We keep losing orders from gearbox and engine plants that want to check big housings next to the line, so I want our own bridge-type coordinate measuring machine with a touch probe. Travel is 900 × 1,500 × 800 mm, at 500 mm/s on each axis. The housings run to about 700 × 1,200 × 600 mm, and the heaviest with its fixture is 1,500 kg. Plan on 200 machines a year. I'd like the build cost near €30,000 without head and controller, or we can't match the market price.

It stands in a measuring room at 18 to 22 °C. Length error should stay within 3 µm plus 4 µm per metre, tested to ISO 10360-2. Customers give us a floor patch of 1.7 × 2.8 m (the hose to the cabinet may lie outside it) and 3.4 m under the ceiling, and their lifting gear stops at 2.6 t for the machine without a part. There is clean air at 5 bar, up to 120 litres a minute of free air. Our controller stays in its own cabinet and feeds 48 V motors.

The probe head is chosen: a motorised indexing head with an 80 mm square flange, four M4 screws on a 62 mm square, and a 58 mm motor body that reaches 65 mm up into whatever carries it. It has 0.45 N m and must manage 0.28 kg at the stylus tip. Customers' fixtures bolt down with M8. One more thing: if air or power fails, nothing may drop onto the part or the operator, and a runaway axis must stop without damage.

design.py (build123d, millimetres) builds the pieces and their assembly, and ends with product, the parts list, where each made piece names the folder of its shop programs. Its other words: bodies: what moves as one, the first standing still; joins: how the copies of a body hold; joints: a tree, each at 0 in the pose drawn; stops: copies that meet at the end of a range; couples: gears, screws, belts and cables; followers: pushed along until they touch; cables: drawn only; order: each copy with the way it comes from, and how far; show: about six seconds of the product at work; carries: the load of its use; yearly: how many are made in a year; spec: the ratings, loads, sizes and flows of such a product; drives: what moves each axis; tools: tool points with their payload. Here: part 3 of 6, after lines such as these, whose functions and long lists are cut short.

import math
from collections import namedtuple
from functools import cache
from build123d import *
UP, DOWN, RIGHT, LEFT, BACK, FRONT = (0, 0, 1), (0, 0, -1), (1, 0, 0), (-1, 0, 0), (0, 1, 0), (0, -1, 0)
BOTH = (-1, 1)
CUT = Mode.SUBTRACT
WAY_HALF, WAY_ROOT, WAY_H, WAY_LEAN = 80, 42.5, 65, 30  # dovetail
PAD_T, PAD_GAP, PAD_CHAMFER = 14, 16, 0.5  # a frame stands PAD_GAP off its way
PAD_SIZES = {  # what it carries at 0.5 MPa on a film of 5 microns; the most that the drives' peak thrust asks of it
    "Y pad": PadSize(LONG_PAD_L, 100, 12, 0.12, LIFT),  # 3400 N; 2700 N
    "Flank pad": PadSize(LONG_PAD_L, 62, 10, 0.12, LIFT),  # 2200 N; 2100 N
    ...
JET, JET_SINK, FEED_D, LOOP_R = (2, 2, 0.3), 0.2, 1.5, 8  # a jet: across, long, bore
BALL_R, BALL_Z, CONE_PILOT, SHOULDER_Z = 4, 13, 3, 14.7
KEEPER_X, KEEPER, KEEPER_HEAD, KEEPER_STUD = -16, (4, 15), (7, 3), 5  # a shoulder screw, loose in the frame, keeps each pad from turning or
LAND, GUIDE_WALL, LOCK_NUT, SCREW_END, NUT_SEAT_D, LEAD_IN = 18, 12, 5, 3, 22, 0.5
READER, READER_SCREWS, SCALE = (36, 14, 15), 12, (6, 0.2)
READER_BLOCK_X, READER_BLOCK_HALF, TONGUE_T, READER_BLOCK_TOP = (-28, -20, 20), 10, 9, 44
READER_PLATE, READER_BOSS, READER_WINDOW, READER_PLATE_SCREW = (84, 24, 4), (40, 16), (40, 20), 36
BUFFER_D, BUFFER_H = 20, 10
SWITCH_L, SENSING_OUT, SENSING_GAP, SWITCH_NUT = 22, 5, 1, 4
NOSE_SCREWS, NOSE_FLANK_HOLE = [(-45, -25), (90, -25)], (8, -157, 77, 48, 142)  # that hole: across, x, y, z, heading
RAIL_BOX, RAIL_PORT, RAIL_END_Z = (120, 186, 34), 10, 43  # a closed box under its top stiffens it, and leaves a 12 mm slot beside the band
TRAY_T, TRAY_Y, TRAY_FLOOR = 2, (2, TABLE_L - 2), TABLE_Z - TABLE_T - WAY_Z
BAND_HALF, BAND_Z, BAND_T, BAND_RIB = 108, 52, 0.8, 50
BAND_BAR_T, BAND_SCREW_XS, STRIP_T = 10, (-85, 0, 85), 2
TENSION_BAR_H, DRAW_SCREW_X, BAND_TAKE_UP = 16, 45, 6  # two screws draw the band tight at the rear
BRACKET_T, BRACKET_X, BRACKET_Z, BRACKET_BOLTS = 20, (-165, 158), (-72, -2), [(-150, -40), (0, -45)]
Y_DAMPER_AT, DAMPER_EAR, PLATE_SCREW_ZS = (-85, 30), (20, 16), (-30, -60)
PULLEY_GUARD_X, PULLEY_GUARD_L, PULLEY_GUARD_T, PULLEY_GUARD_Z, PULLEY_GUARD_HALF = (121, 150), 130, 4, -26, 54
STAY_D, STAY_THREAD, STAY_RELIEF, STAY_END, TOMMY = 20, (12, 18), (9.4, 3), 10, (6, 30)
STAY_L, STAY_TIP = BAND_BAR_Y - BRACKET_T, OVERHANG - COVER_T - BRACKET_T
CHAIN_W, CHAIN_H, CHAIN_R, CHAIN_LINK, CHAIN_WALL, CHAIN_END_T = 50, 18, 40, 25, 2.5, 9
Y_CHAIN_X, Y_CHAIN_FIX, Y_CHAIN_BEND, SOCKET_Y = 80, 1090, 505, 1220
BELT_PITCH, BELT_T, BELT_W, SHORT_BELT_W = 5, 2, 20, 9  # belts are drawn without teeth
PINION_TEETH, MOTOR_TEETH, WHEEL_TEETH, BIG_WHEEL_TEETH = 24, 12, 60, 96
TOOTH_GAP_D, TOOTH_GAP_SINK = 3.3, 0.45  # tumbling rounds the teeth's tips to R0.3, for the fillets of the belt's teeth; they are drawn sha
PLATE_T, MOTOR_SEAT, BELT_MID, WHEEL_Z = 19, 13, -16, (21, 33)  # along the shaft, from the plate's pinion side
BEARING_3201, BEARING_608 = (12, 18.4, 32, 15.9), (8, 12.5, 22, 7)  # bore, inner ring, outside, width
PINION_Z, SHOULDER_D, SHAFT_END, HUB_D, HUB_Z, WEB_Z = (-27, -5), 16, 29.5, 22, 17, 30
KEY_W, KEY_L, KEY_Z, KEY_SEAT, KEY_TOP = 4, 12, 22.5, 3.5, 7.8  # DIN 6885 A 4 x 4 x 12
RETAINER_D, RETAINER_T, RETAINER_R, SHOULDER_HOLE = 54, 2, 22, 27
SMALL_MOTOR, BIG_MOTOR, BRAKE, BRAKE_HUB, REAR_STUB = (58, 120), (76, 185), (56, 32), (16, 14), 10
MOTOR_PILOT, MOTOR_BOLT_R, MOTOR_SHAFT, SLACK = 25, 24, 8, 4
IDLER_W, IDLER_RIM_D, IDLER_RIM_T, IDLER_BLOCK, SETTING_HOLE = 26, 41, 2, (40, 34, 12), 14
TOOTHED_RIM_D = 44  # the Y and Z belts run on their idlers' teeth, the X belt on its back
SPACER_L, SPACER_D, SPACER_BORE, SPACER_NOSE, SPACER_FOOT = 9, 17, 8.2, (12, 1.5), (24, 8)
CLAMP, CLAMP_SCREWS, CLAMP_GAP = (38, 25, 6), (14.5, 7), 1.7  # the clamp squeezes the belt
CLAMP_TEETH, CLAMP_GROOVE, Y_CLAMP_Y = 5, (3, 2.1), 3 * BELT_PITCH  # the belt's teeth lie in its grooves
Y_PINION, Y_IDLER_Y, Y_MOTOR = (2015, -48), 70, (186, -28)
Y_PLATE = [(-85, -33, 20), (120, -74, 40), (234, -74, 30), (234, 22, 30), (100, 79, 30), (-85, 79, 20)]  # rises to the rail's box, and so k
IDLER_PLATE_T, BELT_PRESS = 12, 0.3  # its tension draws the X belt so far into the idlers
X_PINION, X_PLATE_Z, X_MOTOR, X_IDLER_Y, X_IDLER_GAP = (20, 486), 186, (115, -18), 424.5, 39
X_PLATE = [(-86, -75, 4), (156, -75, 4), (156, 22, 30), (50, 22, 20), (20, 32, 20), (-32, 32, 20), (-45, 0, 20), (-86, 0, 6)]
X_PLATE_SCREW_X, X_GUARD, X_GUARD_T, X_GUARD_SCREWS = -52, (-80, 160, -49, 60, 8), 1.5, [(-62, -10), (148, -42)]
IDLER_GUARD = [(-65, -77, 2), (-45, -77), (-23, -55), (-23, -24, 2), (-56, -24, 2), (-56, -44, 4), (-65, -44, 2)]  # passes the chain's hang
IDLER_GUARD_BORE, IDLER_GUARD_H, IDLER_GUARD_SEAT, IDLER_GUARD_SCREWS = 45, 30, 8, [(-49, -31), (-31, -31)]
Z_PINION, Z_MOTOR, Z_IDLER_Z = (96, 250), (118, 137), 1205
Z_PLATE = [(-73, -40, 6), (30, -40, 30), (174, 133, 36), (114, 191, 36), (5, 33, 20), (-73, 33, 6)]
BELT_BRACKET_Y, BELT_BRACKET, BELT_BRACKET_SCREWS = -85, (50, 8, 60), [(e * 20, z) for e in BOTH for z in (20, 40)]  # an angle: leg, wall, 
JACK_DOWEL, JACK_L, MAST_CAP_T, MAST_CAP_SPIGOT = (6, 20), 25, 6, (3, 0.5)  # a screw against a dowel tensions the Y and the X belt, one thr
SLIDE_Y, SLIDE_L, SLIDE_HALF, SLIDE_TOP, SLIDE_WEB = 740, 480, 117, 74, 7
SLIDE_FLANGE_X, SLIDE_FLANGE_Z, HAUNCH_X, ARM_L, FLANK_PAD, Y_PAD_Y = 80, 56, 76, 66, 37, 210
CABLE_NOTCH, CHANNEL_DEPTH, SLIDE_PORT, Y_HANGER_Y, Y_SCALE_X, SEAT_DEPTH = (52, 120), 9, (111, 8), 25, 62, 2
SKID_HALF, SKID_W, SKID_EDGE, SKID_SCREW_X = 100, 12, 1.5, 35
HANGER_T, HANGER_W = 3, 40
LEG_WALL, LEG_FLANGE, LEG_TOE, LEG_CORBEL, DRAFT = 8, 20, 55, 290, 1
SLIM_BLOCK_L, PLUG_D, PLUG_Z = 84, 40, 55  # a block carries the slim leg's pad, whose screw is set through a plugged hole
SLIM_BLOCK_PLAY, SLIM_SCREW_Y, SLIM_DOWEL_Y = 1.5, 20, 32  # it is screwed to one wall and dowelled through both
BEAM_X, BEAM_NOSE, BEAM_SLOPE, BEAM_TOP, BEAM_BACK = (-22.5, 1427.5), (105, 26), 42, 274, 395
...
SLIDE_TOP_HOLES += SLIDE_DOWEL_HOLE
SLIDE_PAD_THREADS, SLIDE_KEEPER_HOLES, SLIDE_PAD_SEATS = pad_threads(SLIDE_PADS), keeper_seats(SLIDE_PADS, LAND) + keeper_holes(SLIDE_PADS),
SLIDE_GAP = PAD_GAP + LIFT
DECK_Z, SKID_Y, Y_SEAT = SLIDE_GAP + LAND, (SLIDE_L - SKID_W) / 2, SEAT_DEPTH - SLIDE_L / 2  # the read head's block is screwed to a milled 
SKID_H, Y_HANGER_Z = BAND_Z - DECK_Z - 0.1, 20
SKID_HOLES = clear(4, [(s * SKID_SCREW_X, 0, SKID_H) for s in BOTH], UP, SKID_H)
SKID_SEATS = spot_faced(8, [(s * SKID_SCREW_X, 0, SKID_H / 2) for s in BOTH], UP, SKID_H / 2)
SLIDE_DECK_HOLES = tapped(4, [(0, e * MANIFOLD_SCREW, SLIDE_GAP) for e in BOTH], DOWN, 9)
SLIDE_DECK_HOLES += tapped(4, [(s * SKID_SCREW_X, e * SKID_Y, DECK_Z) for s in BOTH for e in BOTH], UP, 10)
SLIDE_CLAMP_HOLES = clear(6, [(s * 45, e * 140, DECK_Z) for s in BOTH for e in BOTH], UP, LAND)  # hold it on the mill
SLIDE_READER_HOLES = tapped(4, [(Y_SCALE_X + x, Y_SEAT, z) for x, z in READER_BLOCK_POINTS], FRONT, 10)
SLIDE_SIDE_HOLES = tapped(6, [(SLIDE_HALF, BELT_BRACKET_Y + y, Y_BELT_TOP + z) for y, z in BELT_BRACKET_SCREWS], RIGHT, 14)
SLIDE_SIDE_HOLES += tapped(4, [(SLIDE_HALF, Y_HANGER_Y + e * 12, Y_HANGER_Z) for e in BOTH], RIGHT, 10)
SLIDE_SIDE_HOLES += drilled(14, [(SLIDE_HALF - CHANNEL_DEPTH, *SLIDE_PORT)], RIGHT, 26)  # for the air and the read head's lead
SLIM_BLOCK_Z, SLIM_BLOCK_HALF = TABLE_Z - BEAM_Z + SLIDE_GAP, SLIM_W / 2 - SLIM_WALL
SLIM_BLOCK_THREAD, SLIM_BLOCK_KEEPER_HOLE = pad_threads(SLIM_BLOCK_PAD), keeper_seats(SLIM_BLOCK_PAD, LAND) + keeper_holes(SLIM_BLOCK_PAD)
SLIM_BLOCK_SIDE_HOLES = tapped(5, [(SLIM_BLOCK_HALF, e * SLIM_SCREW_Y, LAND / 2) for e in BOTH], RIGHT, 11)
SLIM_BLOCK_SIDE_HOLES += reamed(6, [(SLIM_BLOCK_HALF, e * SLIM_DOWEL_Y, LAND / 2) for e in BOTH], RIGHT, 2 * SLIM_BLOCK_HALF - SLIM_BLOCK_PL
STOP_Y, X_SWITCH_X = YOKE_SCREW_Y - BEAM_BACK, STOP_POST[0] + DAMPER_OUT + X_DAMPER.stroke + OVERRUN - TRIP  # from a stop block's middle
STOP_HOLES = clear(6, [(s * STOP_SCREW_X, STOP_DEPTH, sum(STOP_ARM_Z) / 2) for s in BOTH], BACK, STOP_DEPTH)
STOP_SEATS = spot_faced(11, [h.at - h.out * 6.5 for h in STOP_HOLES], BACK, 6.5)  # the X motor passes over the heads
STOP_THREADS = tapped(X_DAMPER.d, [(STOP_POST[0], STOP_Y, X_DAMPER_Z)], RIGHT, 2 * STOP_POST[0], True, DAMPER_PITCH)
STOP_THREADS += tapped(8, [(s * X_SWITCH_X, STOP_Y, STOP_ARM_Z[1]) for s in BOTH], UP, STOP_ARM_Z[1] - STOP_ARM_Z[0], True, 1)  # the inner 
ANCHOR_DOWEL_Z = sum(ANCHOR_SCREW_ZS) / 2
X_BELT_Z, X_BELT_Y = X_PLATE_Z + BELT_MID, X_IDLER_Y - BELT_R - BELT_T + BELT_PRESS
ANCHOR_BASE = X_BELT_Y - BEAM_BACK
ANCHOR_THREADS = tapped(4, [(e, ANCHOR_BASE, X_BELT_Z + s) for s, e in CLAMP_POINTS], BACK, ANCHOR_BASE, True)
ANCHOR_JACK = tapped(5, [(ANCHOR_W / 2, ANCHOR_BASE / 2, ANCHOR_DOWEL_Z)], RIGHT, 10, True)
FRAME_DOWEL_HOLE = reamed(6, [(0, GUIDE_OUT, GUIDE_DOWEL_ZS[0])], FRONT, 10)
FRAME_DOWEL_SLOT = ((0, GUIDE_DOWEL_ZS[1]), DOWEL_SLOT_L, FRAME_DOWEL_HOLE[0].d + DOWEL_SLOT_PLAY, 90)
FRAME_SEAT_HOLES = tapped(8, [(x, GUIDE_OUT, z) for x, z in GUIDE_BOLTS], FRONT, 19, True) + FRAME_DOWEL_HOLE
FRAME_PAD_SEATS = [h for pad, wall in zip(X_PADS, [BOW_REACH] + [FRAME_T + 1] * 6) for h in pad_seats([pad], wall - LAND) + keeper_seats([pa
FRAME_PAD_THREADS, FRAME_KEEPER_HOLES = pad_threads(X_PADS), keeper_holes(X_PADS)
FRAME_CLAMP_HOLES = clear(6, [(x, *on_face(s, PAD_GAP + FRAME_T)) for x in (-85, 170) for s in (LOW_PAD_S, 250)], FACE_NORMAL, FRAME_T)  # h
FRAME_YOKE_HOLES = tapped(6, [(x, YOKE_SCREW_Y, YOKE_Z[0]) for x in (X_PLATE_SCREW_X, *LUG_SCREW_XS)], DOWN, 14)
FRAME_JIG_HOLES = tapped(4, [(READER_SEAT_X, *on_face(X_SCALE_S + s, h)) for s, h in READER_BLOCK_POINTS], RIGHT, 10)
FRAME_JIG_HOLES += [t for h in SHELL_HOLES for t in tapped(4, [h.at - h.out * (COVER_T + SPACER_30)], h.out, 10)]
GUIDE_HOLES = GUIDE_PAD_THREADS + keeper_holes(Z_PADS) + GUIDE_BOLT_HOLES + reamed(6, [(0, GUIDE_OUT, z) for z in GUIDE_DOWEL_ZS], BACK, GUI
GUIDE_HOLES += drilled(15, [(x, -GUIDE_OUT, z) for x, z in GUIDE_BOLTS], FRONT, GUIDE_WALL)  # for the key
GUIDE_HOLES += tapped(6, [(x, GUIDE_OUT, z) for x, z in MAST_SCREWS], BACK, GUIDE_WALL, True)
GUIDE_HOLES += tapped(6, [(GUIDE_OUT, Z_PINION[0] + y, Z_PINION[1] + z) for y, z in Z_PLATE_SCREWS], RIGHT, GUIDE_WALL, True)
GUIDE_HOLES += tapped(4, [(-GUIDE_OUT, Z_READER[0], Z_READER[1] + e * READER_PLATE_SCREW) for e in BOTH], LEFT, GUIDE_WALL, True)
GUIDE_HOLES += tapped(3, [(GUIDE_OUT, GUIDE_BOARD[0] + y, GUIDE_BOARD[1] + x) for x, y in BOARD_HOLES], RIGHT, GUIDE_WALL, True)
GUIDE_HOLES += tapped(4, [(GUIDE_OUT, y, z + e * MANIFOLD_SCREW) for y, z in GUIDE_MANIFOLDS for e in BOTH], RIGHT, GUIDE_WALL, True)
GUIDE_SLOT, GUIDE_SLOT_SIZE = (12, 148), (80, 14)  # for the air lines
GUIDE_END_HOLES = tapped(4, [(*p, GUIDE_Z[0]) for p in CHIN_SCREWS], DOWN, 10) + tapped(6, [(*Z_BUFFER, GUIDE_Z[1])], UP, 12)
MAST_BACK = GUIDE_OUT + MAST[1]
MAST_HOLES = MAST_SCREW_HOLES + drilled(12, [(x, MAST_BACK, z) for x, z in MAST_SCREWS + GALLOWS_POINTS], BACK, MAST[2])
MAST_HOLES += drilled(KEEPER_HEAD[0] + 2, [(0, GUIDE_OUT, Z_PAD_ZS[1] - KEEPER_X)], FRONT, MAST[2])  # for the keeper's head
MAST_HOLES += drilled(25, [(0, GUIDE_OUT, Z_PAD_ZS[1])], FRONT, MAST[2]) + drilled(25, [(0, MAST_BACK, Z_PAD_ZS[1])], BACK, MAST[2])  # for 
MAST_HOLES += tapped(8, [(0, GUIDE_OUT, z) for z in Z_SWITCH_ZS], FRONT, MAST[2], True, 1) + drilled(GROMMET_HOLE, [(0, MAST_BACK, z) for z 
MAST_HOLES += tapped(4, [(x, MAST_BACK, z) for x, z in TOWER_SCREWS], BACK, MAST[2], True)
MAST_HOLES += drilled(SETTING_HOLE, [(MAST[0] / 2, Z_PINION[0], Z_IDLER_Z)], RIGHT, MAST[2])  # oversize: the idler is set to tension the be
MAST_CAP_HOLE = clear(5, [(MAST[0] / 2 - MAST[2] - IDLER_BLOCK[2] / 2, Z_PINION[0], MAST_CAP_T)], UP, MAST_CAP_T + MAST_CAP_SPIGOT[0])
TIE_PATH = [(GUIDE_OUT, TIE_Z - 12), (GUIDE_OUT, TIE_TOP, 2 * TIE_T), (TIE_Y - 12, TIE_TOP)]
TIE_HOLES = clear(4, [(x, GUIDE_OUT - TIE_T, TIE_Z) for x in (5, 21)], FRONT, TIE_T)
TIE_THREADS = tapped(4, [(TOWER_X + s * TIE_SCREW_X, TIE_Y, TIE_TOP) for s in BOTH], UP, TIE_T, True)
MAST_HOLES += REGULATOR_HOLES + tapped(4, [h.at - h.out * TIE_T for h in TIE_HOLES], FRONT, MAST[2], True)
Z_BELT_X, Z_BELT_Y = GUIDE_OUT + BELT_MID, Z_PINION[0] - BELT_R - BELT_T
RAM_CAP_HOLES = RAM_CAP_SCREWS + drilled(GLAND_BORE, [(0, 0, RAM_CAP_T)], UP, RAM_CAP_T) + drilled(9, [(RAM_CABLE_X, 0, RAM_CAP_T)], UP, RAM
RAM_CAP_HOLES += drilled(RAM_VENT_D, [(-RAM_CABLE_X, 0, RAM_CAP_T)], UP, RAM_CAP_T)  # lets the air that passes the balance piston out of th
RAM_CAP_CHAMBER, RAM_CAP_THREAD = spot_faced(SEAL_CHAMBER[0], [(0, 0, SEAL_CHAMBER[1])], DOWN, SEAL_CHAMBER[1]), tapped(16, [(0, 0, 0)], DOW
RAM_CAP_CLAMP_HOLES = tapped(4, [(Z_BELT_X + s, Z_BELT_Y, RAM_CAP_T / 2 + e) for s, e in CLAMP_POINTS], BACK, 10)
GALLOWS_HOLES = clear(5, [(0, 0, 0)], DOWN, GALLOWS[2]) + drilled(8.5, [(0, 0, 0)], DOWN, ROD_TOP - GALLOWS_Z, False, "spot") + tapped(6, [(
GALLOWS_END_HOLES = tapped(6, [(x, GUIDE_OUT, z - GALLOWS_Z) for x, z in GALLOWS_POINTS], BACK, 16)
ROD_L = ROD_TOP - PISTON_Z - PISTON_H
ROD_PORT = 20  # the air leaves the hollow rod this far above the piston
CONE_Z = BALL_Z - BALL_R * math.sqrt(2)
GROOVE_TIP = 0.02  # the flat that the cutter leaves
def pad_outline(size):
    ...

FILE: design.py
def groove_reach(size):
    """How far the loop lies from the jet, along x and y."""
    return size.length / 2 - size.land, size.width / 2 - size.land


def groove_loop(size):
    x, y = groove_reach(size)
    return oblong(-x, x, -y, y, LOOP_R)


def vee(at, depth):
    return [(at - depth, 0), (at + depth, 0), (at + GROOVE_TIP / 2, depth), (at - GROOVE_TIP / 2, depth)]


def pad_features(size):
    """The cross of grooves, the ball's cone and the holes of the pad in hand."""
    cone, back = CONE_Z + size.lift, PAD_T + size.lift
    for axis, reach in zip("xy", groove_reach(size)):
        prism(axis, vee(0, size.groove), -reach, reach, CUT)
    turned([(0, cone), (back + 1 - cone, back + 1), (0, back + 1)], CUT)
    disc(CONE_PILOT, cone + 0.25, back, mode=CUT)
    cut_holes(pad_holes(size))


def round_pad(size):
    with BuildPart() as part:
        disc(size.length, 0, PAD_T)
        chamfer(part.edges().filter_by(GeomType.CIRCLE), PAD_CHAMFER)
        turned(vee(groove_reach(size)[0], size.groove), CUT)
        pad_features(size)
    return part.part


def long_pad(size):
    with BuildPart() as part:
        prism("z", pad_outline(size), 0, PAD_T + size.lift)
        chamfer(part.faces().sort_by(Axis.Z)[0].edges(), PAD_CHAMFER)
        for side, mode in ((-1, CUT), (1, Mode.ADD)):
            tapered("z", [(0, groove_loop(size), side * size.groove), (size.groove, groove_loop(size), side * GROOVE_TIP / 2)], mode)
        pad_features(size)
    return part.part


@cache
def make_y_pad():
    return long_pad(PAD_SIZES["Y pad"])


@cache
def make_flank_pad():
    return long_pad(PAD_SIZES["Flank pad"])


def make_leg_pad():
    return long_pad(PAD_SIZES["Leg pad"])


@cache
def make_x_pad():
    return round_pad(PAD_SIZES["X pad"])


@cache
def make_large_x_pad():
    return round_pad(PAD_SIZES["Large X pad"])


@cache
def make_z_pad():
    return round_pad(PAD_SIZES["Z pad"])


SOCKET_AF, SOCKET_DEPTH = 5, 5


def pad_screw_end(wall):
    return PAD_GAP + wall + LOCK_NUT + SCREW_END


def pad_screw_profile(wall):
    """Half section of an M10 x 1 screw with a ball end, and a shoulder for a disc spring; z = 0 on a round pad's face."""
    top = pad_screw_end(wall)
    return [(0, BALL_Z - BALL_R), (BALL_R, BALL_Z - BALL_R, BALL_R), (BALL_R, SHOULDER_Z), (4.5, SHOULDER_Z), (5, SHOULDER_Z + 0.5), (5, top - 0.8), (4.2, top), (0, top)]


def pad_screw(wall):
    top = pad_screw_end(wall)
    with BuildPart() as part:
        turned(pad_screw_profile(wall))
        disc(SOCKET_AF, top - SOCKET_DEPTH - 2, top, mode=CUT)
        hexagon(SOCKET_AF, top - SOCKET_DEPTH, top, CUT)
    return part.part


@cache
def make_pad_screw():
    return pad_screw(LAND)


@cache
def make_short_pad_screw():
    return pad_screw(GUIDE_WALL)


# ================================================================ slide and bridge
def slide_section(stock=0):
    corner_z = on_flank(1, 0, DECK_Z)[1] + (SLIDE_HALF - on_flank(1, 0, DECK_Z)[0]) / slope(WAY_LEAN)
    web = SLIDE_HALF - SLIDE_WEB
    half = [(HAUNCH_X, SLIDE_GAP, 8), (*on_flank(1, 2, SLIDE_GAP), 8), (*on_flank(1, ARM_L, SLIDE_GAP), 3), (*on_flank(1, ARM_L - LAND * slope(WAY_LEAN), DECK_Z), 3), (SLIDE_HALF, corner_z, 4), (SLIDE_HALF, SLIDE_TOP + stock),
            (SLIDE_FLANGE_X, SLIDE_TOP + stock), (SLIDE_FLANGE_X, SLIDE_FLANGE_Z, 2), (web, SLIDE_FLANGE_Z, 2), (web, DECK_Z, 5)]
    return half + [(-x, *rest) for x, *rest in half[::-1]]


SLIDE_NOTCH, NOTCH_FLOOR = oblong(SLIDE_FLANGE_X - 20, SLIDE_HALF + 20, *CABLE_NOTCH, 12), DECK_Z - 2
SLIDE_CHANNEL = oblong(*CABLE_NOTCH, -60, DECK_Z + 14, 8)  # the cables rise in it, behind the chain's hanger
SLIDE_SEAT, SLIDE_SEAT_FOOT = oblong(Y_SCALE_X - 19, Y_SCALE_X + 19, Y_SEAT - 30, Y_SEAT, 8), SLIDE_GAP - 4


def make_slide():
    """Wraps the dovetail; the way cover threads through the tunnel between its deck and its flanges."""
    with BuildPart() as part:
        prism("y", slide_section(), -SLIDE_L / 2, SLIDE_L / 2)
        prism("z", SLIDE_NOTCH, NOTCH_FLOOR, SLIDE_TOP, CUT)
        prism("x", SLIDE_CHANNEL, SLIDE_HALF - CHANNEL_DEPTH, SLIDE_HALF, CUT)
        prism("z", SLIDE_SEAT, SLIDE_SEAT_FOOT, DECK_Z, CUT)
        slot(*SLIDE_DOWEL_SLOT, SLIDE_TOP - SLIDE_DOWEL_HOLE[0].depth, SLIDE_TOP)
        cut_holes(SLIDE_PAD_SEATS)
        cut_holes(SLIDE_TOP_HOLES, SLIDE_PAD_THREADS, SLIDE_KEEPER_HOLES, SLIDE_DECK_HOLES, SLIDE_CLAMP_HOLES, SLIDE_READER_HOLES, SLIDE_SIDE_HOLES)
    return part.part


SKID_OUTLINE = oblong(-SKID_HALF, SKID_HALF, -SKID_W / 2, SKID_W / 2, 3)


@cache
def make_band_skid():
    """Carries the band over the slide's deck."""
    with BuildPart() as part:
        prism("z", SKID_OUTLINE, 0, SKID_H)
        chamfer(part.faces().sort_by(Axis.Z)[-1].edges(), SKID_EDGE)
        cut_holes(SKID_HOLES, SKID_SEATS)
    return part.part

READER_TONGUE, READER_UPRIGHT = [oblong(READER_BLOCK_X[0], x, -READER_BLOCK_HALF, READER_BLOCK_HALF, 1) for x in READER_BLOCK_X[:0:-1]]


@cache
def make_read_head_block():
    """Holds the Y or the X read head under its tongue; it is set, and taken off, by the two screws in its upright. z = 0 on the way."""
    with BuildPart() as part:
        prism("z", READER_TONGUE, PAD_GAP, PAD_GAP + TONGUE_T)
        prism("z", READER_UPRIGHT, PAD_GAP, READER_BLOCK_TOP)
        cut_holes(READER_BLOCK_HOLES, READER_THREADS)
    return part.part


READER_PLATE_OUTLINE, READER_BOSS_OUTLINE = [oblong(-x / 2, x / 2, -y / 2, y / 2, 3) for x, y in (READER_PLATE[:2], READER_BOSS)]


def make_read_head_plate():
    """Holds the Z read head through a window in the guide; the screws of the left pads set its gap."""
    with BuildPart() as part:
        prism("z", READER_PLATE_OUTLINE, READER_PLATE_Z, READER_PLATE_Z + READER_PLATE[2])
        prism("z", READER_BOSS_OUTLINE, PAD_GAP, READER_PLATE_Z)
        cut_holes(READER_PLATE_HOLES, READER_THREADS)
    return part.part


BRACKET_EAR = [(Y_DAMPER_AT[0] + s * DAMPER_EAR[0], z, 10) for s, z in ((1, BRACKET_Z[1]), (1, Y_DAMPER_AT[1] + DAMPER_EAR[1]), (-1, Y_DAMPER_AT[1] + DAMPER_EAR[1]), (-1, BRACKET_Z[1]))]
BRACKET_OUTLINE = oblong(*BRACKET_X, *BRACKET_Z, 3)
BRACKET_OUTLINE[3:3] = BRACKET_EAR


@cache
def make_end_bracket():
    with BuildPart() as part:
        prism("y", BRACKET_OUTLINE, -BRACKET_T / 2, BRACKET_T / 2)
        cut_holes(BRACKET_HOLES, BRACKET_END_HOLES)
    return part.part


PULLEY_GUARD_PATH = [(PULLEY_GUARD_X[1], 0), (PULLEY_GUARD_X[0], 0, 2 * PULLEY_GUARD_T), (PULLEY_GUARD_X[0], PULLEY_GUARD_L)]


@cache
def make_pulley_guard():
    """Stands between the slot and the nip of the Y belt's pinion or idler, and holds a limit switch; y = 0 on an end bracket."""
    with BuildPart() as part:
        prism("z", strip(PULLEY_GUARD_PATH, -PULLEY_GUARD_T), -PULLEY_GUARD_HALF, PULLEY_GUARD_HALF)
        cut_holes(PULLEY_GUARD_HOLES, PULLEY_GUARD_THREADS)
    return part.part


STAY_HOLE = drilled(TOMMY[0], [(STAY_D / 2, 0, TOMMY[1])], RIGHT, STAY_D)


@cache
def make_stay():
    """Carries a band bar under a nut, and a nose on its tip. A tommy bar draws its shoulder against the end bracket at z = 0."""
    with BuildPart() as part:
        disc(STAY_D, 0, STAY_L)
        disc(STAY_RELIEF[0], -STAY_RELIEF[1], 0)
        disc(STAY_THREAD[0], -STAY_THREAD[1], -STAY_RELIEF[1])
        disc(STAY_END, STAY_L, STAY_TIP)
        cut_holes(tapped(5, [(0, 0, STAY_TIP)], UP, 12), STAY_HOLE)
    return part.part


BAND_BAR_FOOT, BAND_BAR_RIGHT = NOSE_SCREWS[0][1] - 16, RAIL_BOX[1] + 6
BAND_BAR_OUTLINE = [(-BAND_HALF, BAND_BAR_FOOT, 3), (RAIL_BOX[0], BAND_BAR_FOOT, 20), (BAND_BAR_RIGHT, RAIL_BOX[2] - 20, 20), (BAND_BAR_RIGHT, BAND_Z, 3), (-BAND_HALF, BAND_Z, 3)]
STRIP_OUTLINE = oblong(-BAND_HALF, BAND_HALF, -BAND_BAR_T / 2, BAND_BAR_T / 2, 2)


@cache
def make_band_bar():
    """Holds an end of the band and of the trough rail."""
    with BuildPart() as part:
        prism("y", BAND_BAR_OUTLINE, -BAND_BAR_T / 2, BAND_BAR_T / 2)
        cut_holes(BAND_BAR_HOLES, BAND_BAR_TOP_HOLES)
    return part.part


def make_tension_bar():
    with BuildPart() as part:
        block(-BAND_HALF, BAND_HALF, -BAND_BAR_T / 2, BAND_BAR_T / 2, BAND_Z - TENSION_BAR_H, BAND_Z)
        cut_holes(TENSION_BAR_THREADS, BAND_BAR_TOP_HOLES)
    return part.part


@cache
def make_band_strip():
    with BuildPart() as part:
        prism("z", STRIP_OUTLINE, 0, STRIP_T)
        cut_holes(STRIP_HOLES)
    return part.part


SLIM_BLOCK_OUTLINE = oblong(SLIM_BLOCK_PLAY - SLIM_BLOCK_HALF, SLIM_BLOCK_HALF, -SLIM_BLOCK_L / 2, SLIM_BLOCK_L / 2, 3)


def make_slim_leg_block():
    with BuildPart() as part:
        prism("z", SLIM_BLOCK_OUTLINE, 0, LAND)
        cut_holes(SLIM_BLOCK_THREAD, SLIM_BLOCK_KEEPER_HOLE, SLIM_BLOCK_SIDE_HOLES)
    return part.part


ANCHOR_OUTLINE, ANCHOR_SLOT_ZS = oblong(-ANCHOR_W / 2, ANCHOR_W / 2, *ANCHOR_Z, 3), (*ANCHOR_SCREW_ZS, ANCHOR_DOWEL_Z)
TOOTH_PLACES = [BELT_PITCH * (k - CLAMP_TEETH // 2) for k in range(CLAMP_TEETH)]


@cache
def make_belt_anchor():
    """Holds an end of the X belt; the right one is jacked off a dowel to tension it."""
    with BuildPart() as part:
        prism("y", ANCHOR_OUTLINE, 0, ANCHOR_BASE)
        for z in ANCHOR_SLOT_ZS:
            slot((0, z), SLACK, CLEARANCE[6], 0, -ANCHOR_BASE, 0, Plane.XZ)
        for x in TOOTH_PLACES:
            slot((x, X_BELT_Z), BELT_W, CLAMP_GROOVE[0], 90, -ANCHOR_BASE, CLAMP_GROOVE[1] - ANCHOR_BASE, Plane.XZ)
        cut_holes(ANCHOR_THREADS, ANCHOR_JACK)
    return part.part


STOP_HALF = X_SWITCH_X + 9
STOP_SIDE = [(STOP_HALF, STOP_ARM_Z[0], 2), (STOP_HALF, STOP_ARM_Z[1], 2), (STOP_POST[0], STOP_ARM_Z[1], 5.5), (*STOP_POST, 2)]
STOP_OUTLINE = STOP_SIDE + [(-x, *rest) for x, *rest in STOP_SIDE[::-1]]


@cache
def make_stop_block():
    """Holds an X damper in its post and a limit switch in its arm; y = 0 on the beam's back."""
    with BuildPart() as part:
        prism("y", STOP_OUTLINE, 0, STOP_DEPTH)
        cut_holes(STOP_HOLES, STOP_SEATS, STOP_THREADS)
    return part.part


LUG_FOOT = STOP_ARM_Z[1] + SENSING_OUT + SENSING_GAP
LUG_OUTLINE = [(LUG_X[0], LUG_FOOT, 1), (LUG_X[1], LUG_FOOT, 1), (LUG_X[1], X_PLATE_Z - LUG_FLANGE, 6.5), (LUG_X[2], X_PLATE_Z - LUG_FLANGE, 2), (LUG_X[2], X_PLATE_Z, 1), (LUG_X[0], X_PLATE_Z, 1)]


def make_stop_lug():
    """Hangs under the X drive plate; it passes over a limit switch and then meets a damper."""
    with BuildPart() as part:
        prism("y", LUG_OUTLINE, -LUG_HALF, LUG_HALF)
        cut_holes(LUG_HOLES)
    return part.part


CHAIN_RISE = 2 * CHAIN_R + CHAIN_H
Y_CHAIN_TOP, X_CHAIN_TOP = TRAY_FLOOR + TRAY_T + CHAIN_RISE, X_TRAY_FLOOR + TRAY_T + CHAIN_RISE
X_CHAIN_END = X_HANGER_X + 22
Y_HANGER_PATH = [(SLIDE_HALF + HANGER_T, Y_HANGER_Z + 10), (SLIDE_HALF + HANGER_T, Y_CHAIN_TOP + CHAIN_END_T, 6), (Y_CHAIN_X - 22, Y_CHAIN_TOP + CHAIN_END_T)]
Y_HANGER_WING = (100, CABLE_NOTCH[1] + 4 - Y_HANGER_Y)  # how high and how far back it keeps the rising cables off the belt
Y_HANGER_TOP_HOLES = clear(4, [(SLIDE_HALF + HANGER_T, e * 12, Y_HANGER_Z) for e in BOTH], RIGHT, HANGER_T)
Y_HANGER_FOOT_HOLES = clear(4, [(Y_CHAIN_X + s * 12, 0, Y_CHAIN_TOP + CHAIN_END_T + HANGER_T) for s in BOTH], UP, HANGER_T)
X_HANGER_PATH = [(X_HANGER_X - 28, X_PLATE_Z), (X_HANGER_X, X_PLATE_Z, 6), (X_HANGER_X, X_CHAIN_TOP + CHAIN_END_T + HANGER_T, 3), (X_CHAIN_END + 12, X_CHAIN_TOP + CHAIN_END_T + HANGER_T)]
X_HANGER_TOP_HOLES = clear(4, [(X_HANGER_X - 18, e * 12, X_PLATE_Z - HANGER_T) for e in BOTH], DOWN, HANGER_T)
X_HANGER_FOOT_HOLES = clear(4, [(X_CHAIN_END, e * 12, X_CHAIN_TOP + CHAIN_END_T + HANGER_T) for e in BOTH], UP, HANGER_T)


def make_y_chain_hanger():
    with BuildPart() as part:
        prism("y", strip(Y_HANGER_PATH, -HANGER_T), -HANGER_W / 2, HANGER_W / 2)
        block(SLIDE_HALF, SLIDE_HALF + HANGER_T, 0, Y_HANGER_WING[1], Y_HANGER_PATH[0][1] - Y_HANGER_WING[0], Y_HANGER_PATH[0][1])
        cut_holes(Y_HANGER_TOP_HOLES, Y_HANGER_FOOT_HOLES)
    return part.part


def make_x_chain_hanger():
    with BuildPart() as part:
        prism("y", strip(X_HANGER_PATH, -HANGER_T), -HANGER_W / 2, HANGER_W / 2)
        cut_holes(X_HANGER_TOP_HOLES, X_HANGER_FOOT_HOLES)
    return part.part


# ================================================================ carriage
def frame_casting(stock=0):
    """The carriage as cast, parted at x = 0; stock lies on the guide's seat and under the yoke."""
    near, far, hump = PAD_GAP, PAD_GAP + FRAME_T, 37
    web = [on_face(2, near, 6), on_face(80, near, 6), on_face(84, hump, 8), on_face(155, hump, 20), on_face(205, near, 20), on_face(318, near, 6),
           on_face(318, far, 6), on_face(212, far, 20), on_face(160, hump + FRAME_T, 20), on_face(64, hump + FRAME_T, 10), on_face(58, far, 6), on_face(2, far, 6)]
    seat, wall = GUIDE_OUT - 3, GUIDE_OUT + 19
    bow = [(HOOK_Y, -far, 4), (HOOK_Y, -near, 4), (wall, -near, 8), (wall, 36, 5), (100, 46), (110, 79), (wall, 79, 6), (wall, FRAME_TOP - LAND, 10), (180, FRAME_TOP - LAND, 7), on_face(120, 57),
           on_face(150, 50), (246, 195), (246, FRAME_TOP), (seat, FRAME_TOP, 3), (seat, -far, 3)]
    knee = lambda h, z: (on_face(0, h)[0] + (z - on_face(0, h)[1]) / slope(BEAM_SLOPE), z, 12)
    yoke = (BEAM_BACK + near, BEAM_BACK + far)
    neck = [on_face(300, near), knee(near, NECK_Z[0]), (yoke[0], NECK_Z[0], 8), (yoke[0], 250), (yoke[1], 250), (yoke[1], NECK_Z[1], 12), knee(far, NECK_Z[1]), on_face(300, far)]
    lean = 300 * slope(SHELL_DRAFT)
    ends = [(FRAME_X[0], SEAM_Z[1]), (FRAME_X[1], SEAM_Z[1]), (FRAME_X[1] - lean, SEAM_Z[1] + 300), (FRAME_X[0] + lean, SEAM_Z[1] + 300)]
    drafted = lambda corners, xs: [(x, corners, abs(x) * slope(DRAFT)) for x in (xs[0], 0, xs[1])]
    with BuildPart() as part:
        tapered("x", drafted(web, FRAME_X))
        prism("y", ends, 0, BEAM_BACK, Mode.INTERSECT)
        tapered("x", drafted(bow, (-CORE_HALF, CORE_HALF)))
        tapered("x", drafted(neck, (-CORE_HALF, CORE_HALF)))
        tapered("x", drafted(oblong(*yoke, YOKE_Z[0] - 6, YOKE_Z[1], 5), (YOKE_LEFT, FRAME_X[1])))
        if not stock:
            block(-100, 100, 0, GUIDE_OUT, -60, 220, CUT)
            block(-200, 300, BEAM_BACK, 500, 150, YOKE_Z[0], CUT)
    return part.part


SLOPE = Plane((0, *BEAM_NOSE), RIGHT, FACE_NORMAL)  # x along the beam, y up its sloping face
READER_NOTCH = oblong(READER_SEAT_X, FRAME_X[1] + 20, *READER_NOTCH_S, 6.5)  # its end is the milled seat of the read head's block
KEEPER_SPOT_FACE = ((LOW_PAD_XS[0] + KEEPER_X / 2, LOW_PAD_S), -KEEPER_X, BOW_SPOT_FACE[0], 0)  # it runs out into the way to the pad's nut


def make_carriage_frame():
    """Wraps the beam: three pads on the slope, two behind, two under the nose."""
    casting = frame_casting()
    with BuildPart() as part:
        add(casting)
        extrude(SLOPE * outline(READER_NOTCH), 70, dir=FACE_NORMAL, mode=CUT)
        slot(*KEEPER_SPOT_FACE, PAD_GAP + BOW_SPOT_FACE[1], PAD_GAP + BOW_REACH, SLOPE)
        slot(*FRAME_DOWEL_SLOT, -FRAME_DOWEL_HOLE[0].depth, 0, across("y", GUIDE_OUT))
        cut_holes(FRAME_PAD_SEATS)
        cut_holes(FRAME_SEAT_HOLES, FRAME_PAD_THREADS, FRAME_KEEPER_HOLES, FRAME_YOKE_HOLES, FRAME_JIG_HOLES, FRAME_CLAMP_HOLES)
    return part.part


def guide_outline(half, front, back):
    return [(-half, -half, front), (half, -half, front), (half, half, back), (-half, half, back)]


GUIDE_OUTSIDE, GUIDE_ROOM = guide_outline(GUIDE_OUT, GUIDE_FRONT_R, 4), guide_outline(GUIDE_IN, GUIDE_FRONT_R - GUIDE_WALL, 8)
MAST_OUTSIDE = oblong(-MAST[0] / 2, MAST[0] / 2, GUIDE_OUT, MAST_BACK)


def make_ram_guide():
    with BuildPart() as part:
        prism("z", GUIDE_OUTSIDE, *GUIDE_Z)
        prism("z", GUIDE_ROOM, *GUIDE_Z, CUT)
        slot(GUIDE_SLOT, *GUIDE_SLOT_SIZE, 90, GUIDE_IN - 1, GUIDE_OUT, Plane.YZ)
        slot(Z_READER, *READER_WINDOW, 90, -GUIDE_OUT, 1 - GUIDE_IN, Plane.YZ)
        cut_holes(GUIDE_HOLES, GUIDE_END_HOLES)
    return part.part


def make_mast():
    with BuildPart() as part:
        prism("z", MAST_OUTSIDE, *MAST_Z)
        prism("z", MAST_OUTSIDE, *MAST_Z, CUT, MAST[2])
        cut_holes(MAST_HOLES)
    return part.part


MAST_CAP_OUTLINE = [(*p, 2) for p in MAST_OUTSIDE]
MAST_CAP_PILOT = [(*p, 2) for p in shifted(MAST_OUTSIDE, MAST[2] + MAST_CAP_SPIGOT[1])]


def make_mast_cap():
    """The Z idler's block hangs from it on the screw that tensions the belt."""
    with BuildPart() as part:
        prism("z", MAST_CAP_OUTLINE, 0, MAST_CAP_T)
        prism("z", MAST_CAP_PILOT, -MAST_CAP_SPIGOT[0], 0)
        cut_holes(MAST_CAP_HOLE)
    return part.part


TIE_X = (TOWER_X - HANGER_W / 2, TOWER_X + HANGER_W / 2)


def make_tower_bracket():
    with BuildPart() as part:
        prism("x", strip(TIE_PATH, TIE_T), *TIE_X)
        cut_holes(TIE_HOLES, TIE_THREADS)
    return part.part


RAM_CAP_BACK = GUIDE_OUT - SENSING_OUT - SENSING_GAP
RAM_CAP_OUTLINE = [(-44, -44, 8), (44, -44, 8), (44, 20, 10), (Z_BELT_X + 19, 47, 10), (Z_BELT_X + 19, Z_BELT_Y, 1), (Z_BELT_X - 19, Z_BELT_Y, 1), (Z_BELT_X - 19, RAM_CAP_BACK, 5.5),
                   (-44, RAM_CAP_BACK, 10), (-73, 36, 10), (-73, 4, 10), (-44, -22, 10)]


def make_ram_cap():
    with BuildPart() as part:
        prism("z", RAM_CAP_OUTLINE, 0, RAM_CAP_T)
        cut_holes(RAM_CAP_CHAMBER)
        cut_holes(RAM_CAP_HOLES, RAM_CAP_THREAD, RAM_CAP_CLAMP_HOLES)
    return part.part


GALLOWS_OUTLINE = [(-GALLOWS[0] / 2, -GALLOWS[1], 12), (GALLOWS[0] / 2, -GALLOWS[1], 12), (GALLOWS[0] / 2, GUIDE_OUT, 1), (-GALLOWS[0] / 2, GUIDE_OUT, 1)]


def make_balance_bracket():
    with BuildPart() as part:
        prism("z", GALLOWS_OUTLINE, 0, GALLOWS[2])
        cut_holes(GALLOWS_HOLES, GALLOWS_END_HOLES)
    return part.part


def make_balance_tube():
    with BuildPart() as part:
        disc(TUBE_D, -TUBE_L, 0)
        disc(TUBE_BORE, -TUBE_L, 0, mode=CUT)
    return part.part


GLAND_FOOT, SPIGOT_R = -GLAND_COLLAR - GLAND_SPIGOT, TUBE_BORE / 2 - 0.03
GLAND_PROFILE = [(0, GLAND_FOOT), (SPIGOT_R - 0.5, GLAND_FOOT), (SPIGOT_R, GLAND_FOOT + 0.5), (SPIGOT_R, -GLAND_COLLAR), (TUBE_D / 2, -GLAND_COLLAR), (TUBE_D / 2, 0),
                 (6.8, 0), (6.8, 3), (8, 3), (8, GLAND_THREAD - 1), (7, GLAND_THREAD), (0, GLAND_THREAD)]


def make_balance_gland():
    """M16 x 1.5 into the ram's cap; the rod passes its bore with 1 mm all round."""
    with BuildPart() as part:
        turned(GLAND_PROFILE)
        disc(GLAND_BORE, GLAND_FOOT, GLAND_THREAD, mode=CUT)
    return part.part


SEAL_H = SEAL_CHAMBER[1] - GLAND_THREAD - SEAL_PLAY


def make_seal_ring():
    """Follows the rod sideways. The air holds it against the chamber's roof, and the narrow gap alone seals its bore."""
    with BuildPart() as part:
        disc(SEAL_D, 0, SEAL_H)
        disc(SEAL_BORE, 0, SEAL_H, mode=CUT)
    return part.part


ROD_THREADS = tapped(5, [(0, 0, 0)], DOWN, 15, True) + tapped(5, [(0, 0, ROD_L)], UP, 15, True)
ROD_PORT_HOLE = drilled(3, [(ROD_D / 2, 0, ROD_PORT)], RIGHT, ROD_D)


def make_balance_rod():
    with BuildPart() as part:
        disc(ROD_D, 0, ROD_L)
        disc(ROD_BORE, 0, ROD_L, mode=CUT)
        cut_holes(ROD_THREADS, ROD_PORT_HOLE)
    return part.part


PISTON_R = TUBE_BORE / 2 - 0.006  # ground to suit its tube; the narrow gap alone seals it


def make_balance_piston():
    """A zone of a ball, so that the tube can't bind on it."""
    with BuildPart() as part:
        Sphere(PISTON_R)
        block(-20, 20, -20, 20, -PISTON_H / 2, PISTON_H / 2, Mode.INTERSECT)
        disc(CLEARANCE[5], -PISTON_H, PISTON_H, mode=CUT)
    return part.part


# ================================================================ belt drives
def heading(offset):
    return math.degrees(math.atan2(offset[1], offset[0]))


def motor_slots(offset):
    turn = heading(offset)
    return [(offset[0] + x, offset[1] + y) for k in range(4) for x, y in [polar(MOTOR_BOLT_R, turn + 45 + 90 * k)]]


def drive_plate(corners, offset, motor, *holes):
    """A seat for a double-row 3201 bearing, and a pocket with slots in which the motor is set to tension its belt."""
    with BuildPart() as part:
        prism("z", corners, 0, PLATE_T)
        disc(BEARING_3201[2], 0, BEARING_3201[3], mode=CUT)
        disc(SHOULDER_HOLE, 0, PLATE_T, mode=CUT)
        turned([(0, 0), (BEARING_3201[2] / 2 + 0.5, 0), (BEARING_3201[2] / 2, 0.5), (0, 0.5)], CUT)
        slot(offset, SLACK, motor[0] + 2, heading(offset), 0, MOTOR_SEAT)
        slot(offset, SLACK, MOTOR_PILOT + 0.2, heading(offset), 0, PLATE_T)
        for p in motor_slots(offset):
            slot(p, SLACK, CLEARANCE[4], heading(offset), 0, PLATE_T)
        cut_holes(PLATE_THREADS, *holes)
    return part.part


def make_y_drive_plate():
    return drive_plate(Y_PLATE, Y_MOTOR, BIG_MOTOR, Y_PLATE_HOLES)


def make_x_drive_plate():
    return drive_plate(X_PLATE, X_MOTOR, SMALL_MOTOR, X_PLATE_HOLES, X_IDLER_THREADS, X_HANGER_THREADS, X_GUARD_THREADS, IDLER_GUARD_THREADS)


def make_belt_guard():
    """Lies between the X motor's belt and the slot behind the beam."""
    with BuildPart() as part:
        prism("z", oblong(*X_GUARD), 0, X_GUARD_T)
        cut_holes(X_GUARD_HOLES)
    return part.part

def make_idler_guard():
    """Wraps the left X idler under the drive plate, and fills both places where the belt runs onto it."""
    with BuildPart() as part:
        prism("z", IDLER_GUARD, -IDLER_GUARD_H, 0)
        disc(IDLER_GUARD_BORE, -IDLER_GUARD_H, 0, (-X_IDLER_GAP, X_IDLER_Y - X_PINION[1]), CUT)
        cut_holes(IDLER_GUARD_HOLES, IDLER_GUARD_SEATS)
    return part.part


def make_z_drive_plate():
    return drive_plate(Z_PLATE, Z_MOTOR, SMALL_MOTOR, Z_PLATE_HOLES)


@cache
def make_bearing_retainer():
    with BuildPart() as part:
        disc(RETAINER_D, -RETAINER_T, 0)
        disc(SHOULDER_HOLE, -RETAINER_T, 0, mode=CUT)
        cut_holes(RETAINER_HOLES)
    return part.part


def tooth_gaps(teeth):
    return [polar(outside_d(teeth) / 2 - TOOTH_GAP_SINK, 360 * k / teeth) for k in range(teeth)]


def cut_teeth(teeth, z0, z1):
    add([Solid.make_cylinder(TOOTH_GAP_D / 2, z1 - z0, Plane((*p, z0))) for p in tooth_gaps(teeth)], mode=CUT)


JOURNAL_R = BEARING_3201[0] / 2
PINION_PROFILE = [(0, PINION_Z[0]), (BELT_R, PINION_Z[0]), (BELT_R, PINION_Z[1]), (SHOULDER_D / 2, PINION_Z[1]), (SHOULDER_D / 2, 0), (JOURNAL_R, 0), (JOURNAL_R, HUB_Z - 0.5),
                  (JOURNAL_R - 0.015, HUB_Z - 0.4), (JOURNAL_R - 0.015, SHAFT_END - 0.5), (JOURNAL_R - 0.5, SHAFT_END), (0, SHAFT_END)]


@cache
def make_pinion_shaft():
    with BuildPart() as part:
        turned(PINION_PROFILE)
        cut_teeth(PINION_TEETH, *PINION_Z)
        slot((0, KEY_Z), KEY_L - KEY_W, KEY_W, 90, KEY_SEAT, 10, Plane.YZ)
        cut_holes(SHAFT_THREAD)
    return part.part


def wheel_profile(teeth):
    r, face = outside_d(teeth) / 2, BEARING_3201[3]
    return [(JOURNAL_R, face), (8.5, face), (8.5, HUB_Z), (HUB_D / 2, HUB_Z), (HUB_D / 2, WHEEL_Z[0]), (r, WHEEL_Z[0]), (r, WHEEL_Z[1]), (r - 7, WHEEL_Z[1]), (r - 7, WEB_Z), (JOURNAL_R, WEB_Z)]


def wheel_windows(teeth):
    r = outside_d(teeth) / 2
    return drilled(20 if teeth < BIG_WHEEL_TEETH else 25, [(*polar(round(0.58 * r), 60 * k), WEB_Z) for k in range(6)], UP, WEB_Z - WHEEL_Z[0])


def wheel(teeth):
    with BuildPart() as part:
        turned(wheel_profile(teeth))
        cut_teeth(teeth, *WHEEL_Z)
        block(0, KEY_TOP, -KEY_W / 2, KEY_W / 2, 0, WHEEL_Z[1], CUT)
        cut_holes(wheel_windows(teeth))
    return part.part


@cache
def make_wheel():
    return wheel(WHEEL_TEETH)


def make_big_wheel():
    return wheel(BIG_WHEEL_TEETH)


IDLER_Z = (-BELT_MID - IDLER_W / 2, -BELT_MID + IDLER_W / 2)  # from the face that carries it
IDLER_SEAT_R = BEARING_608[2] / 2 - 0.005  # M7
IDLER_INSIDE = [(IDLER_SEAT_R + 0.5, IDLER_Z[1]), (IDLER_SEAT_R, IDLER_Z[1] - 0.5), (IDLER_SEAT_R, SPACER_L), (9, SPACER_L), (9, IDLER_Z[0])]
LONG_SPACER_L = Z_BELT_X + BELT_MID - MAST[0] / 2 + SPACER_L


def idler_outside(rim_d):
    r, (low, high) = rim_d / 2, IDLER_Z
    return [(r, low), (r, low + IDLER_RIM_T), (BELT_R, low + IDLER_RIM_T), (BELT_R, high - IDLER_RIM_T), (r, high - IDLER_RIM_T), (r, high)]


@cache
def make_idler():
    with BuildPart() as part:
        turned(idler_outside(IDLER_RIM_D) + IDLER_INSIDE)
    return part.part


@cache
def make_toothed_idler():
    """Has the pinion's teeth; their gaps run out through both rims."""
    with BuildPart() as part:
        turned(idler_outside(TOOTHED_RIM_D) + IDLER_INSIDE)
        cut_teeth(PINION_TEETH, *IDLER_Z)
    return part.part


SPACER_STEP = [(SPACER_NOSE[0] / 2, 0), (SPACER_NOSE[0] / 2, -SPACER_NOSE[1]), (SPACER_D / 2, -SPACER_NOSE[1])]  # the nose touches the inner ring only
SPACER_PROFILE = [*SPACER_STEP, (SPACER_D / 2, -SPACER_L)]
LONG_SPACER_PROFILE = [*SPACER_STEP, *[(d / 2, SPACER_FOOT[1] - LONG_SPACER_L) for d in (SPACER_D, SPACER_FOOT[0])], (SPACER_FOOT[0] / 2, -LONG_SPACER_L)]


def spacer(profile):
    with BuildPart() as part:
        turned([*profile, (SPACER_BORE / 2, profile[-1][1]), (SPACER_BORE / 2, 0)])
    return part.part


@cache
def make_idler_spacer():
    return spacer(SPACER_PROFILE)


def make_long_idler_spacer():
    return spacer(LONG_SPACER_PROFILE)


IDLER_BLOCK_THREAD = tapped(8, [(0, 0, 0)], UP, IDLER_BLOCK[2], True)
IDLER_BLOCK_THREAD += tapped(5, [(IDLER_BLOCK[0] / 2, 0, -IDLER_BLOCK[2] / 2)], RIGHT, 12)  # for the screw that draws it up


def make_idler_block():
    """The nut of the Z idler's axle; it spreads the belt's pull over the mast's wall."""
    with BuildPart() as part:
        block(-IDLER_BLOCK[0] / 2, IDLER_BLOCK[0] / 2, -IDLER_BLOCK[1] / 2, IDLER_BLOCK[1] / 2, -IDLER_BLOCK[2], 0)
        cut_holes(IDLER_BLOCK_THREAD)
    return part.part


IDLER_PLATE_OUTLINE = oblong(IDLER_PLATE_END, 16, -24, 30, 8)


def make_idler_plate():
    with BuildPart() as part:
        prism("z", IDLER_PLATE_OUTLINE, 0, IDLER_PLATE_T)
        for p in IDLER_PLATE_SLOTS:
            slot(p, 2 * SLACK, CLEARANCE[8], 0, 0, IDLER_PLATE_T)
        slot(IDLER_PLATE_DOWEL, 2 * SLACK, CLEARANCE[6], 0, 0, IDLER_PLATE_T)
        cut_holes(IDLER_PLATE_THREAD, IDLER_PLATE_JACK)
    return part.part


CLAMP_OUTLINE = oblong(-CLAMP[0] / 2, CLAMP[0] / 2, -CLAMP[1] / 2, CLAMP[1] / 2, 2)


@cache
def make_belt_clamp():
    with BuildPart() as part:
        prism("z", CLAMP_OUTLINE, 0, CLAMP[2])
        for y in TOOTH_PLACES:
            slot((0, y), BELT_W, CLAMP_GROOVE[0], 0, 0, CLAMP_GROOVE[1])
        cut_holes(CLAMP_HOLES)
    return part.part


def make_belt_bracket():
    """Joins the slide's side rigidly to both ends of the Y belt; origin at the angle's heel."""
    leg, wall, length = BELT_BRACKET
    with BuildPart() as part:
        prism("y", strip([(0, leg), (0, 0), (leg, 0)], wall), -length / 2, length / 2)
        cut_holes(BELT_BRACKET_THREADS, BELT_BRACKET_HOLES)
    return part.part


@cache
def make_axis_board():
    """Feeds the read heads with 5 V, gathers the limit switches and switches the brake."""
    with BuildPart() as part:
        block(-BOARD[0] / 2, BOARD[0] / 2, -BOARD[1] / 2, BOARD[1] / 2, 0, BOARD[2])
        cut_holes(drilled(3.2, [(*p, BOARD[2]) for p in BOARD_HOLES], UP, BOARD[2]))
    return part.part


# ================================================================ bought units
def motor(size, *holes):
    d, length = size
    with BuildPart() as part:
        disc(d, -length, 0)
        disc(MOTOR_PILOT, 0, 2.5)
        turned(oblong(d / 2 - 1, d, 28 - length, 30 - length), CUT)  # joint of the tachogenerator's cap
        block(-d / 2 - 8, 0, -10, 10, 4 - length, 24 - length)  # keyed plug
        disc(MOTOR_SHAFT + 0.06, -length, 2.5, mode=CUT)
        disc(BRAKE_HUB[0] + 1, -length, REAR_STUB + 0.2 - length, mode=CUT)  # round the rear stub
        cut_holes(MOTOR_THREADS, *holes)
    return part.part


def make_big_motor():
    return motor(BIG_MOTOR)


@cache
def make_small_motor():
    return motor(SMALL_MOTOR, BRAKE_THREADS)


MOTOR_PULLEY_Z, SET_SCREW_Z = (7, 20, 27), 23.5  # from the motor's face


@cache
def motor_shaft(size):
    """A flat at each end, for the pulley and for a brake."""
    with BuildPart() as part:
        disc(MOTOR_SHAFT, -size[1], MOTOR_PULLEY_Z[2])
        for span in ((MOTOR_PULLEY_Z[1] - 5, MOTOR_PULLEY_Z[2]), (-size[1], REAR_STUB - size[1])):
            block(MOTOR_SHAFT / 2 - 0.5, 10, -5, 5, *span, CUT)
    return part.part


MOTOR_PULLEY_THREAD = tapped(4, [(9, 0, SET_SCREW_Z)], RIGHT, 5, True)


@cache
def make_motor_pulley():
    with BuildPart() as part:
        disc(outside_d(MOTOR_TEETH), MOTOR_PULLEY_Z[0], MOTOR_PULLEY_Z[2])
        cut_teeth(MOTOR_TEETH, MOTOR_PULLEY_Z[0] + 1, MOTOR_PULLEY_Z[1] - 1)
        disc(23, MOTOR_PULLEY_Z[0], MOTOR_PULLEY_Z[0] + 1)
        disc(23, MOTOR_PULLEY_Z[1] - 0.8, MOTOR_PULLEY_Z[1] + 0.2)
        disc(MOTOR_SHAFT + 0.02, 0, 30, mode=CUT)
        cut_holes(MOTOR_PULLEY_THREAD)
    return part.part


def make_brake():
    with BuildPart() as part:
        disc(BRAKE[0], -BRAKE[1], 0)
        disc(BRAKE_HUB[0] + 0.06, -BRAKE_HUB[1] - 0.05, 0, mode=CUT)
        cut_holes(clear(3, [(*p, 0) for p in BRAKE_POINTS], UP, BRAKE[1]), spot_faced(6.5, [(*p, -24) for p in BRAKE_POINTS], DOWN, 9))
    return part.part


def make_brake_hub():
    with BuildPart() as part:
        disc(BRAKE_HUB[0], -BRAKE_HUB[1], REAR_STUB)
        disc(MOTOR_SHAFT + 0.02, 0, REAR_STUB, mode=CUT)
        block(MOTOR_SHAFT / 2 - 0.49, 5, -3, 3, 0, REAR_STUB)
    return part.part


@cache
def grommet(hole, bore, wall):
    r = hole / 2
    with BuildPart() as part:
        turned([(bore / 2, 2), (r + 2, 2, 1), (r + 2, 0), (r, 0), (r, -wall), (r + 1, -wall), (r - 1, -wall - 2), (bore / 2, -wall - 2)])
    return part.part


@cache
def blanking_plug(d, wall, barbed):
    r = d / 2
    with BuildPart() as part:
        turned([(0, 1.5), (r + 2, 1.5, 1), (r + 2, 0), (r, 0), (r, -wall), *[(r + 0.5, -wall)] * barbed, (r - 0.5, -wall - 3), (r - 1.5, -wall - 3), (r - 1.5, 0), (0, 0)])
    return part.part


def make_cable_bush():
    with BuildPart() as part:
        turned([(2.2, 2), (6, 2), (6, 0), (4.55, 0), (4.55, -15), (2.2, -15)])
    return part.part


@cache
def make_cable_clip():
    with BuildPart() as part:
        block(-CLIP[2] / 2, CLIP[2] / 2, -CLIP[1] / 2, CLIP[1] / 2, 0, 1.5)
        block(-CLIP[2] / 2, CLIP[2] / 2, -4, 4, 0, CLIP[0] - 2)
        block(-CLIP[2], CLIP[2], -2.5, 2.5, 1.5, CLIP[0] - 3.5, CUT)
    return part.part


def belt_loop(r1, r2, distance, width):
    """A closed belt round wheels at the origin and at distance along x."""
    turn = math.degrees(math.acos((r1 - r2) / distance))
    with BuildPart() as part:
        for grow, mode in ((BELT_T, Mode.ADD), (0, CUT)):
            a, b = [Vector(*polar(r1 + grow, t)) for t in (turn, 180, -turn)], [Vector(*polar(r2 + grow, t)) + Vector(distance, 0) for t in (-turn, 0, turn)]
            with BuildSketch():
                with BuildLine():
                    ThreePointArc(*a), Line(a[2], b[0]), ThreePointArc(*b), Line(b[2], a[0])
                make_face()
            extrude(amount=width / 2, both=True, mode=mode)
    return part.part


def short_belt(teeth, offset):
    return belt_loop(outside_d(teeth) / 2, outside_d(MOTOR_TEETH) / 2, math.hypot(*offset), SHORT_BELT_W)


def make_x_belt():
    with BuildPart() as part:
        block(ANCHOR_XS[0] - ANCHOR_W / 2, ANCHOR_XS[1] + ANCHOR_W / 2, 0, BELT_T, -BELT_W / 2, BELT_W / 2)
    return part.part


def make_x_belt_loop():
    """The part of the standing X belt that the idlers lift round the pinion; it travels with the carriage."""
    line, r = X_BELT_Y + BELT_T - X_PINION[1], BELT_R + BELT_T
    half = [(X_IDLER_GAP + 1, line), (r, line, BELT_R), (r, r, r)]
    with BuildPart() as part:
        prism("z", strip([(-x, *rest) for x, *rest in half] + half[::-1], -BELT_T), -BELT_W / 2, BELT_W / 2)
        block(-60, 60, line - 5, line, -20, 20, CUT)
    return part.part


CHAIN_HOLES = clear(4, [(0, s * 12, CHAIN_WALL) for s in BOTH], UP, CHAIN_WALL)
CHAIN_END_THREADS = tapped(4, [(0, s * 12, CHAIN_END_T) for s in BOTH], UP, CHAIN_END_T, True)


def chain(lower, upper):
    r = CHAIN_R + CHAIN_H / 2
    with BuildPart() as part:
        for wall, half, mode in ((0, CHAIN_W / 2, Mode.ADD), (CHAIN_WALL, CHAIN_W / 2 - 3, CUT)):
            path = [(-12 - wall, wall), (lower + r - wall, wall, r - wall), (lower + r - wall, CHAIN_RISE - wall, r - wall), (lower - upper - wall, CHAIN_RISE - wall)]
            prism("y", strip(path, CHAIN_H - 2 * wall), -half, half, mode)
        with Locations(*[(x, 0, CHAIN_H) for x in range(30, lower, CHAIN_LINK)], *[(x, 0, CHAIN_RISE) for x in range(lower - upper + 55, lower, CHAIN_LINK)]):
            Box(CHAIN_LINK / 2, CHAIN_W - 6, 6, mode=CUT)
        cut_holes(CHAIN_HOLES)
    return part.part


@cache
def make_chain_end():
    with BuildPart() as part:
        block(-18, 18, -CHAIN_W / 2 - 3, CHAIN_W / 2 + 3, -14, CHAIN_END_T)
        block(-18, 18, -CHAIN_W / 2 - 0.2, CHAIN_W / 2 + 0.2, -14, 0, CUT)
        cut_holes(CHAIN_END_THREADS)
    return part.part


def scale_tape(length):
    with BuildPart() as part:
        block(-length / 2, length / 2, -SCALE[0] / 2, SCALE[0] / 2, 0, SCALE[1])
    return part.part


READER_HEAD_Z = 5  # floor of the screws' counterbores, above the way


@cache
def make_read_head():
    points = [(s * READER_SCREWS, 0) for s in BOTH]
    with BuildPart() as part:
        block(-READER[0] / 2, READER[0] / 2, -READER[1] / 2, READER[1] / 2, PAD_GAP - READER[2], PAD_GAP)
        cut_holes(clear(3, [(*p, PAD_GAP) for p in points], UP, READER[2]), spot_faced(6, [(*p, READER_HEAD_Z) for p in points], DOWN, 5))
    return part.part


@cache
def make_buffer():
    with BuildPart() as part:
        disc(BUFFER_D, 0, BUFFER_H)
        fillet(part.edges().sort_by(Axis.Z)[-1], 1.5)
        disc(6, -10, 0)
    return part.part


@cache
def damper_body(size):
    with BuildPart() as part:
        disc(size.d, -size.length, 0)
        disc(size.rod + 0.06, -2 * size.stroke - 1, 0, mode=CUT)
    return part.part
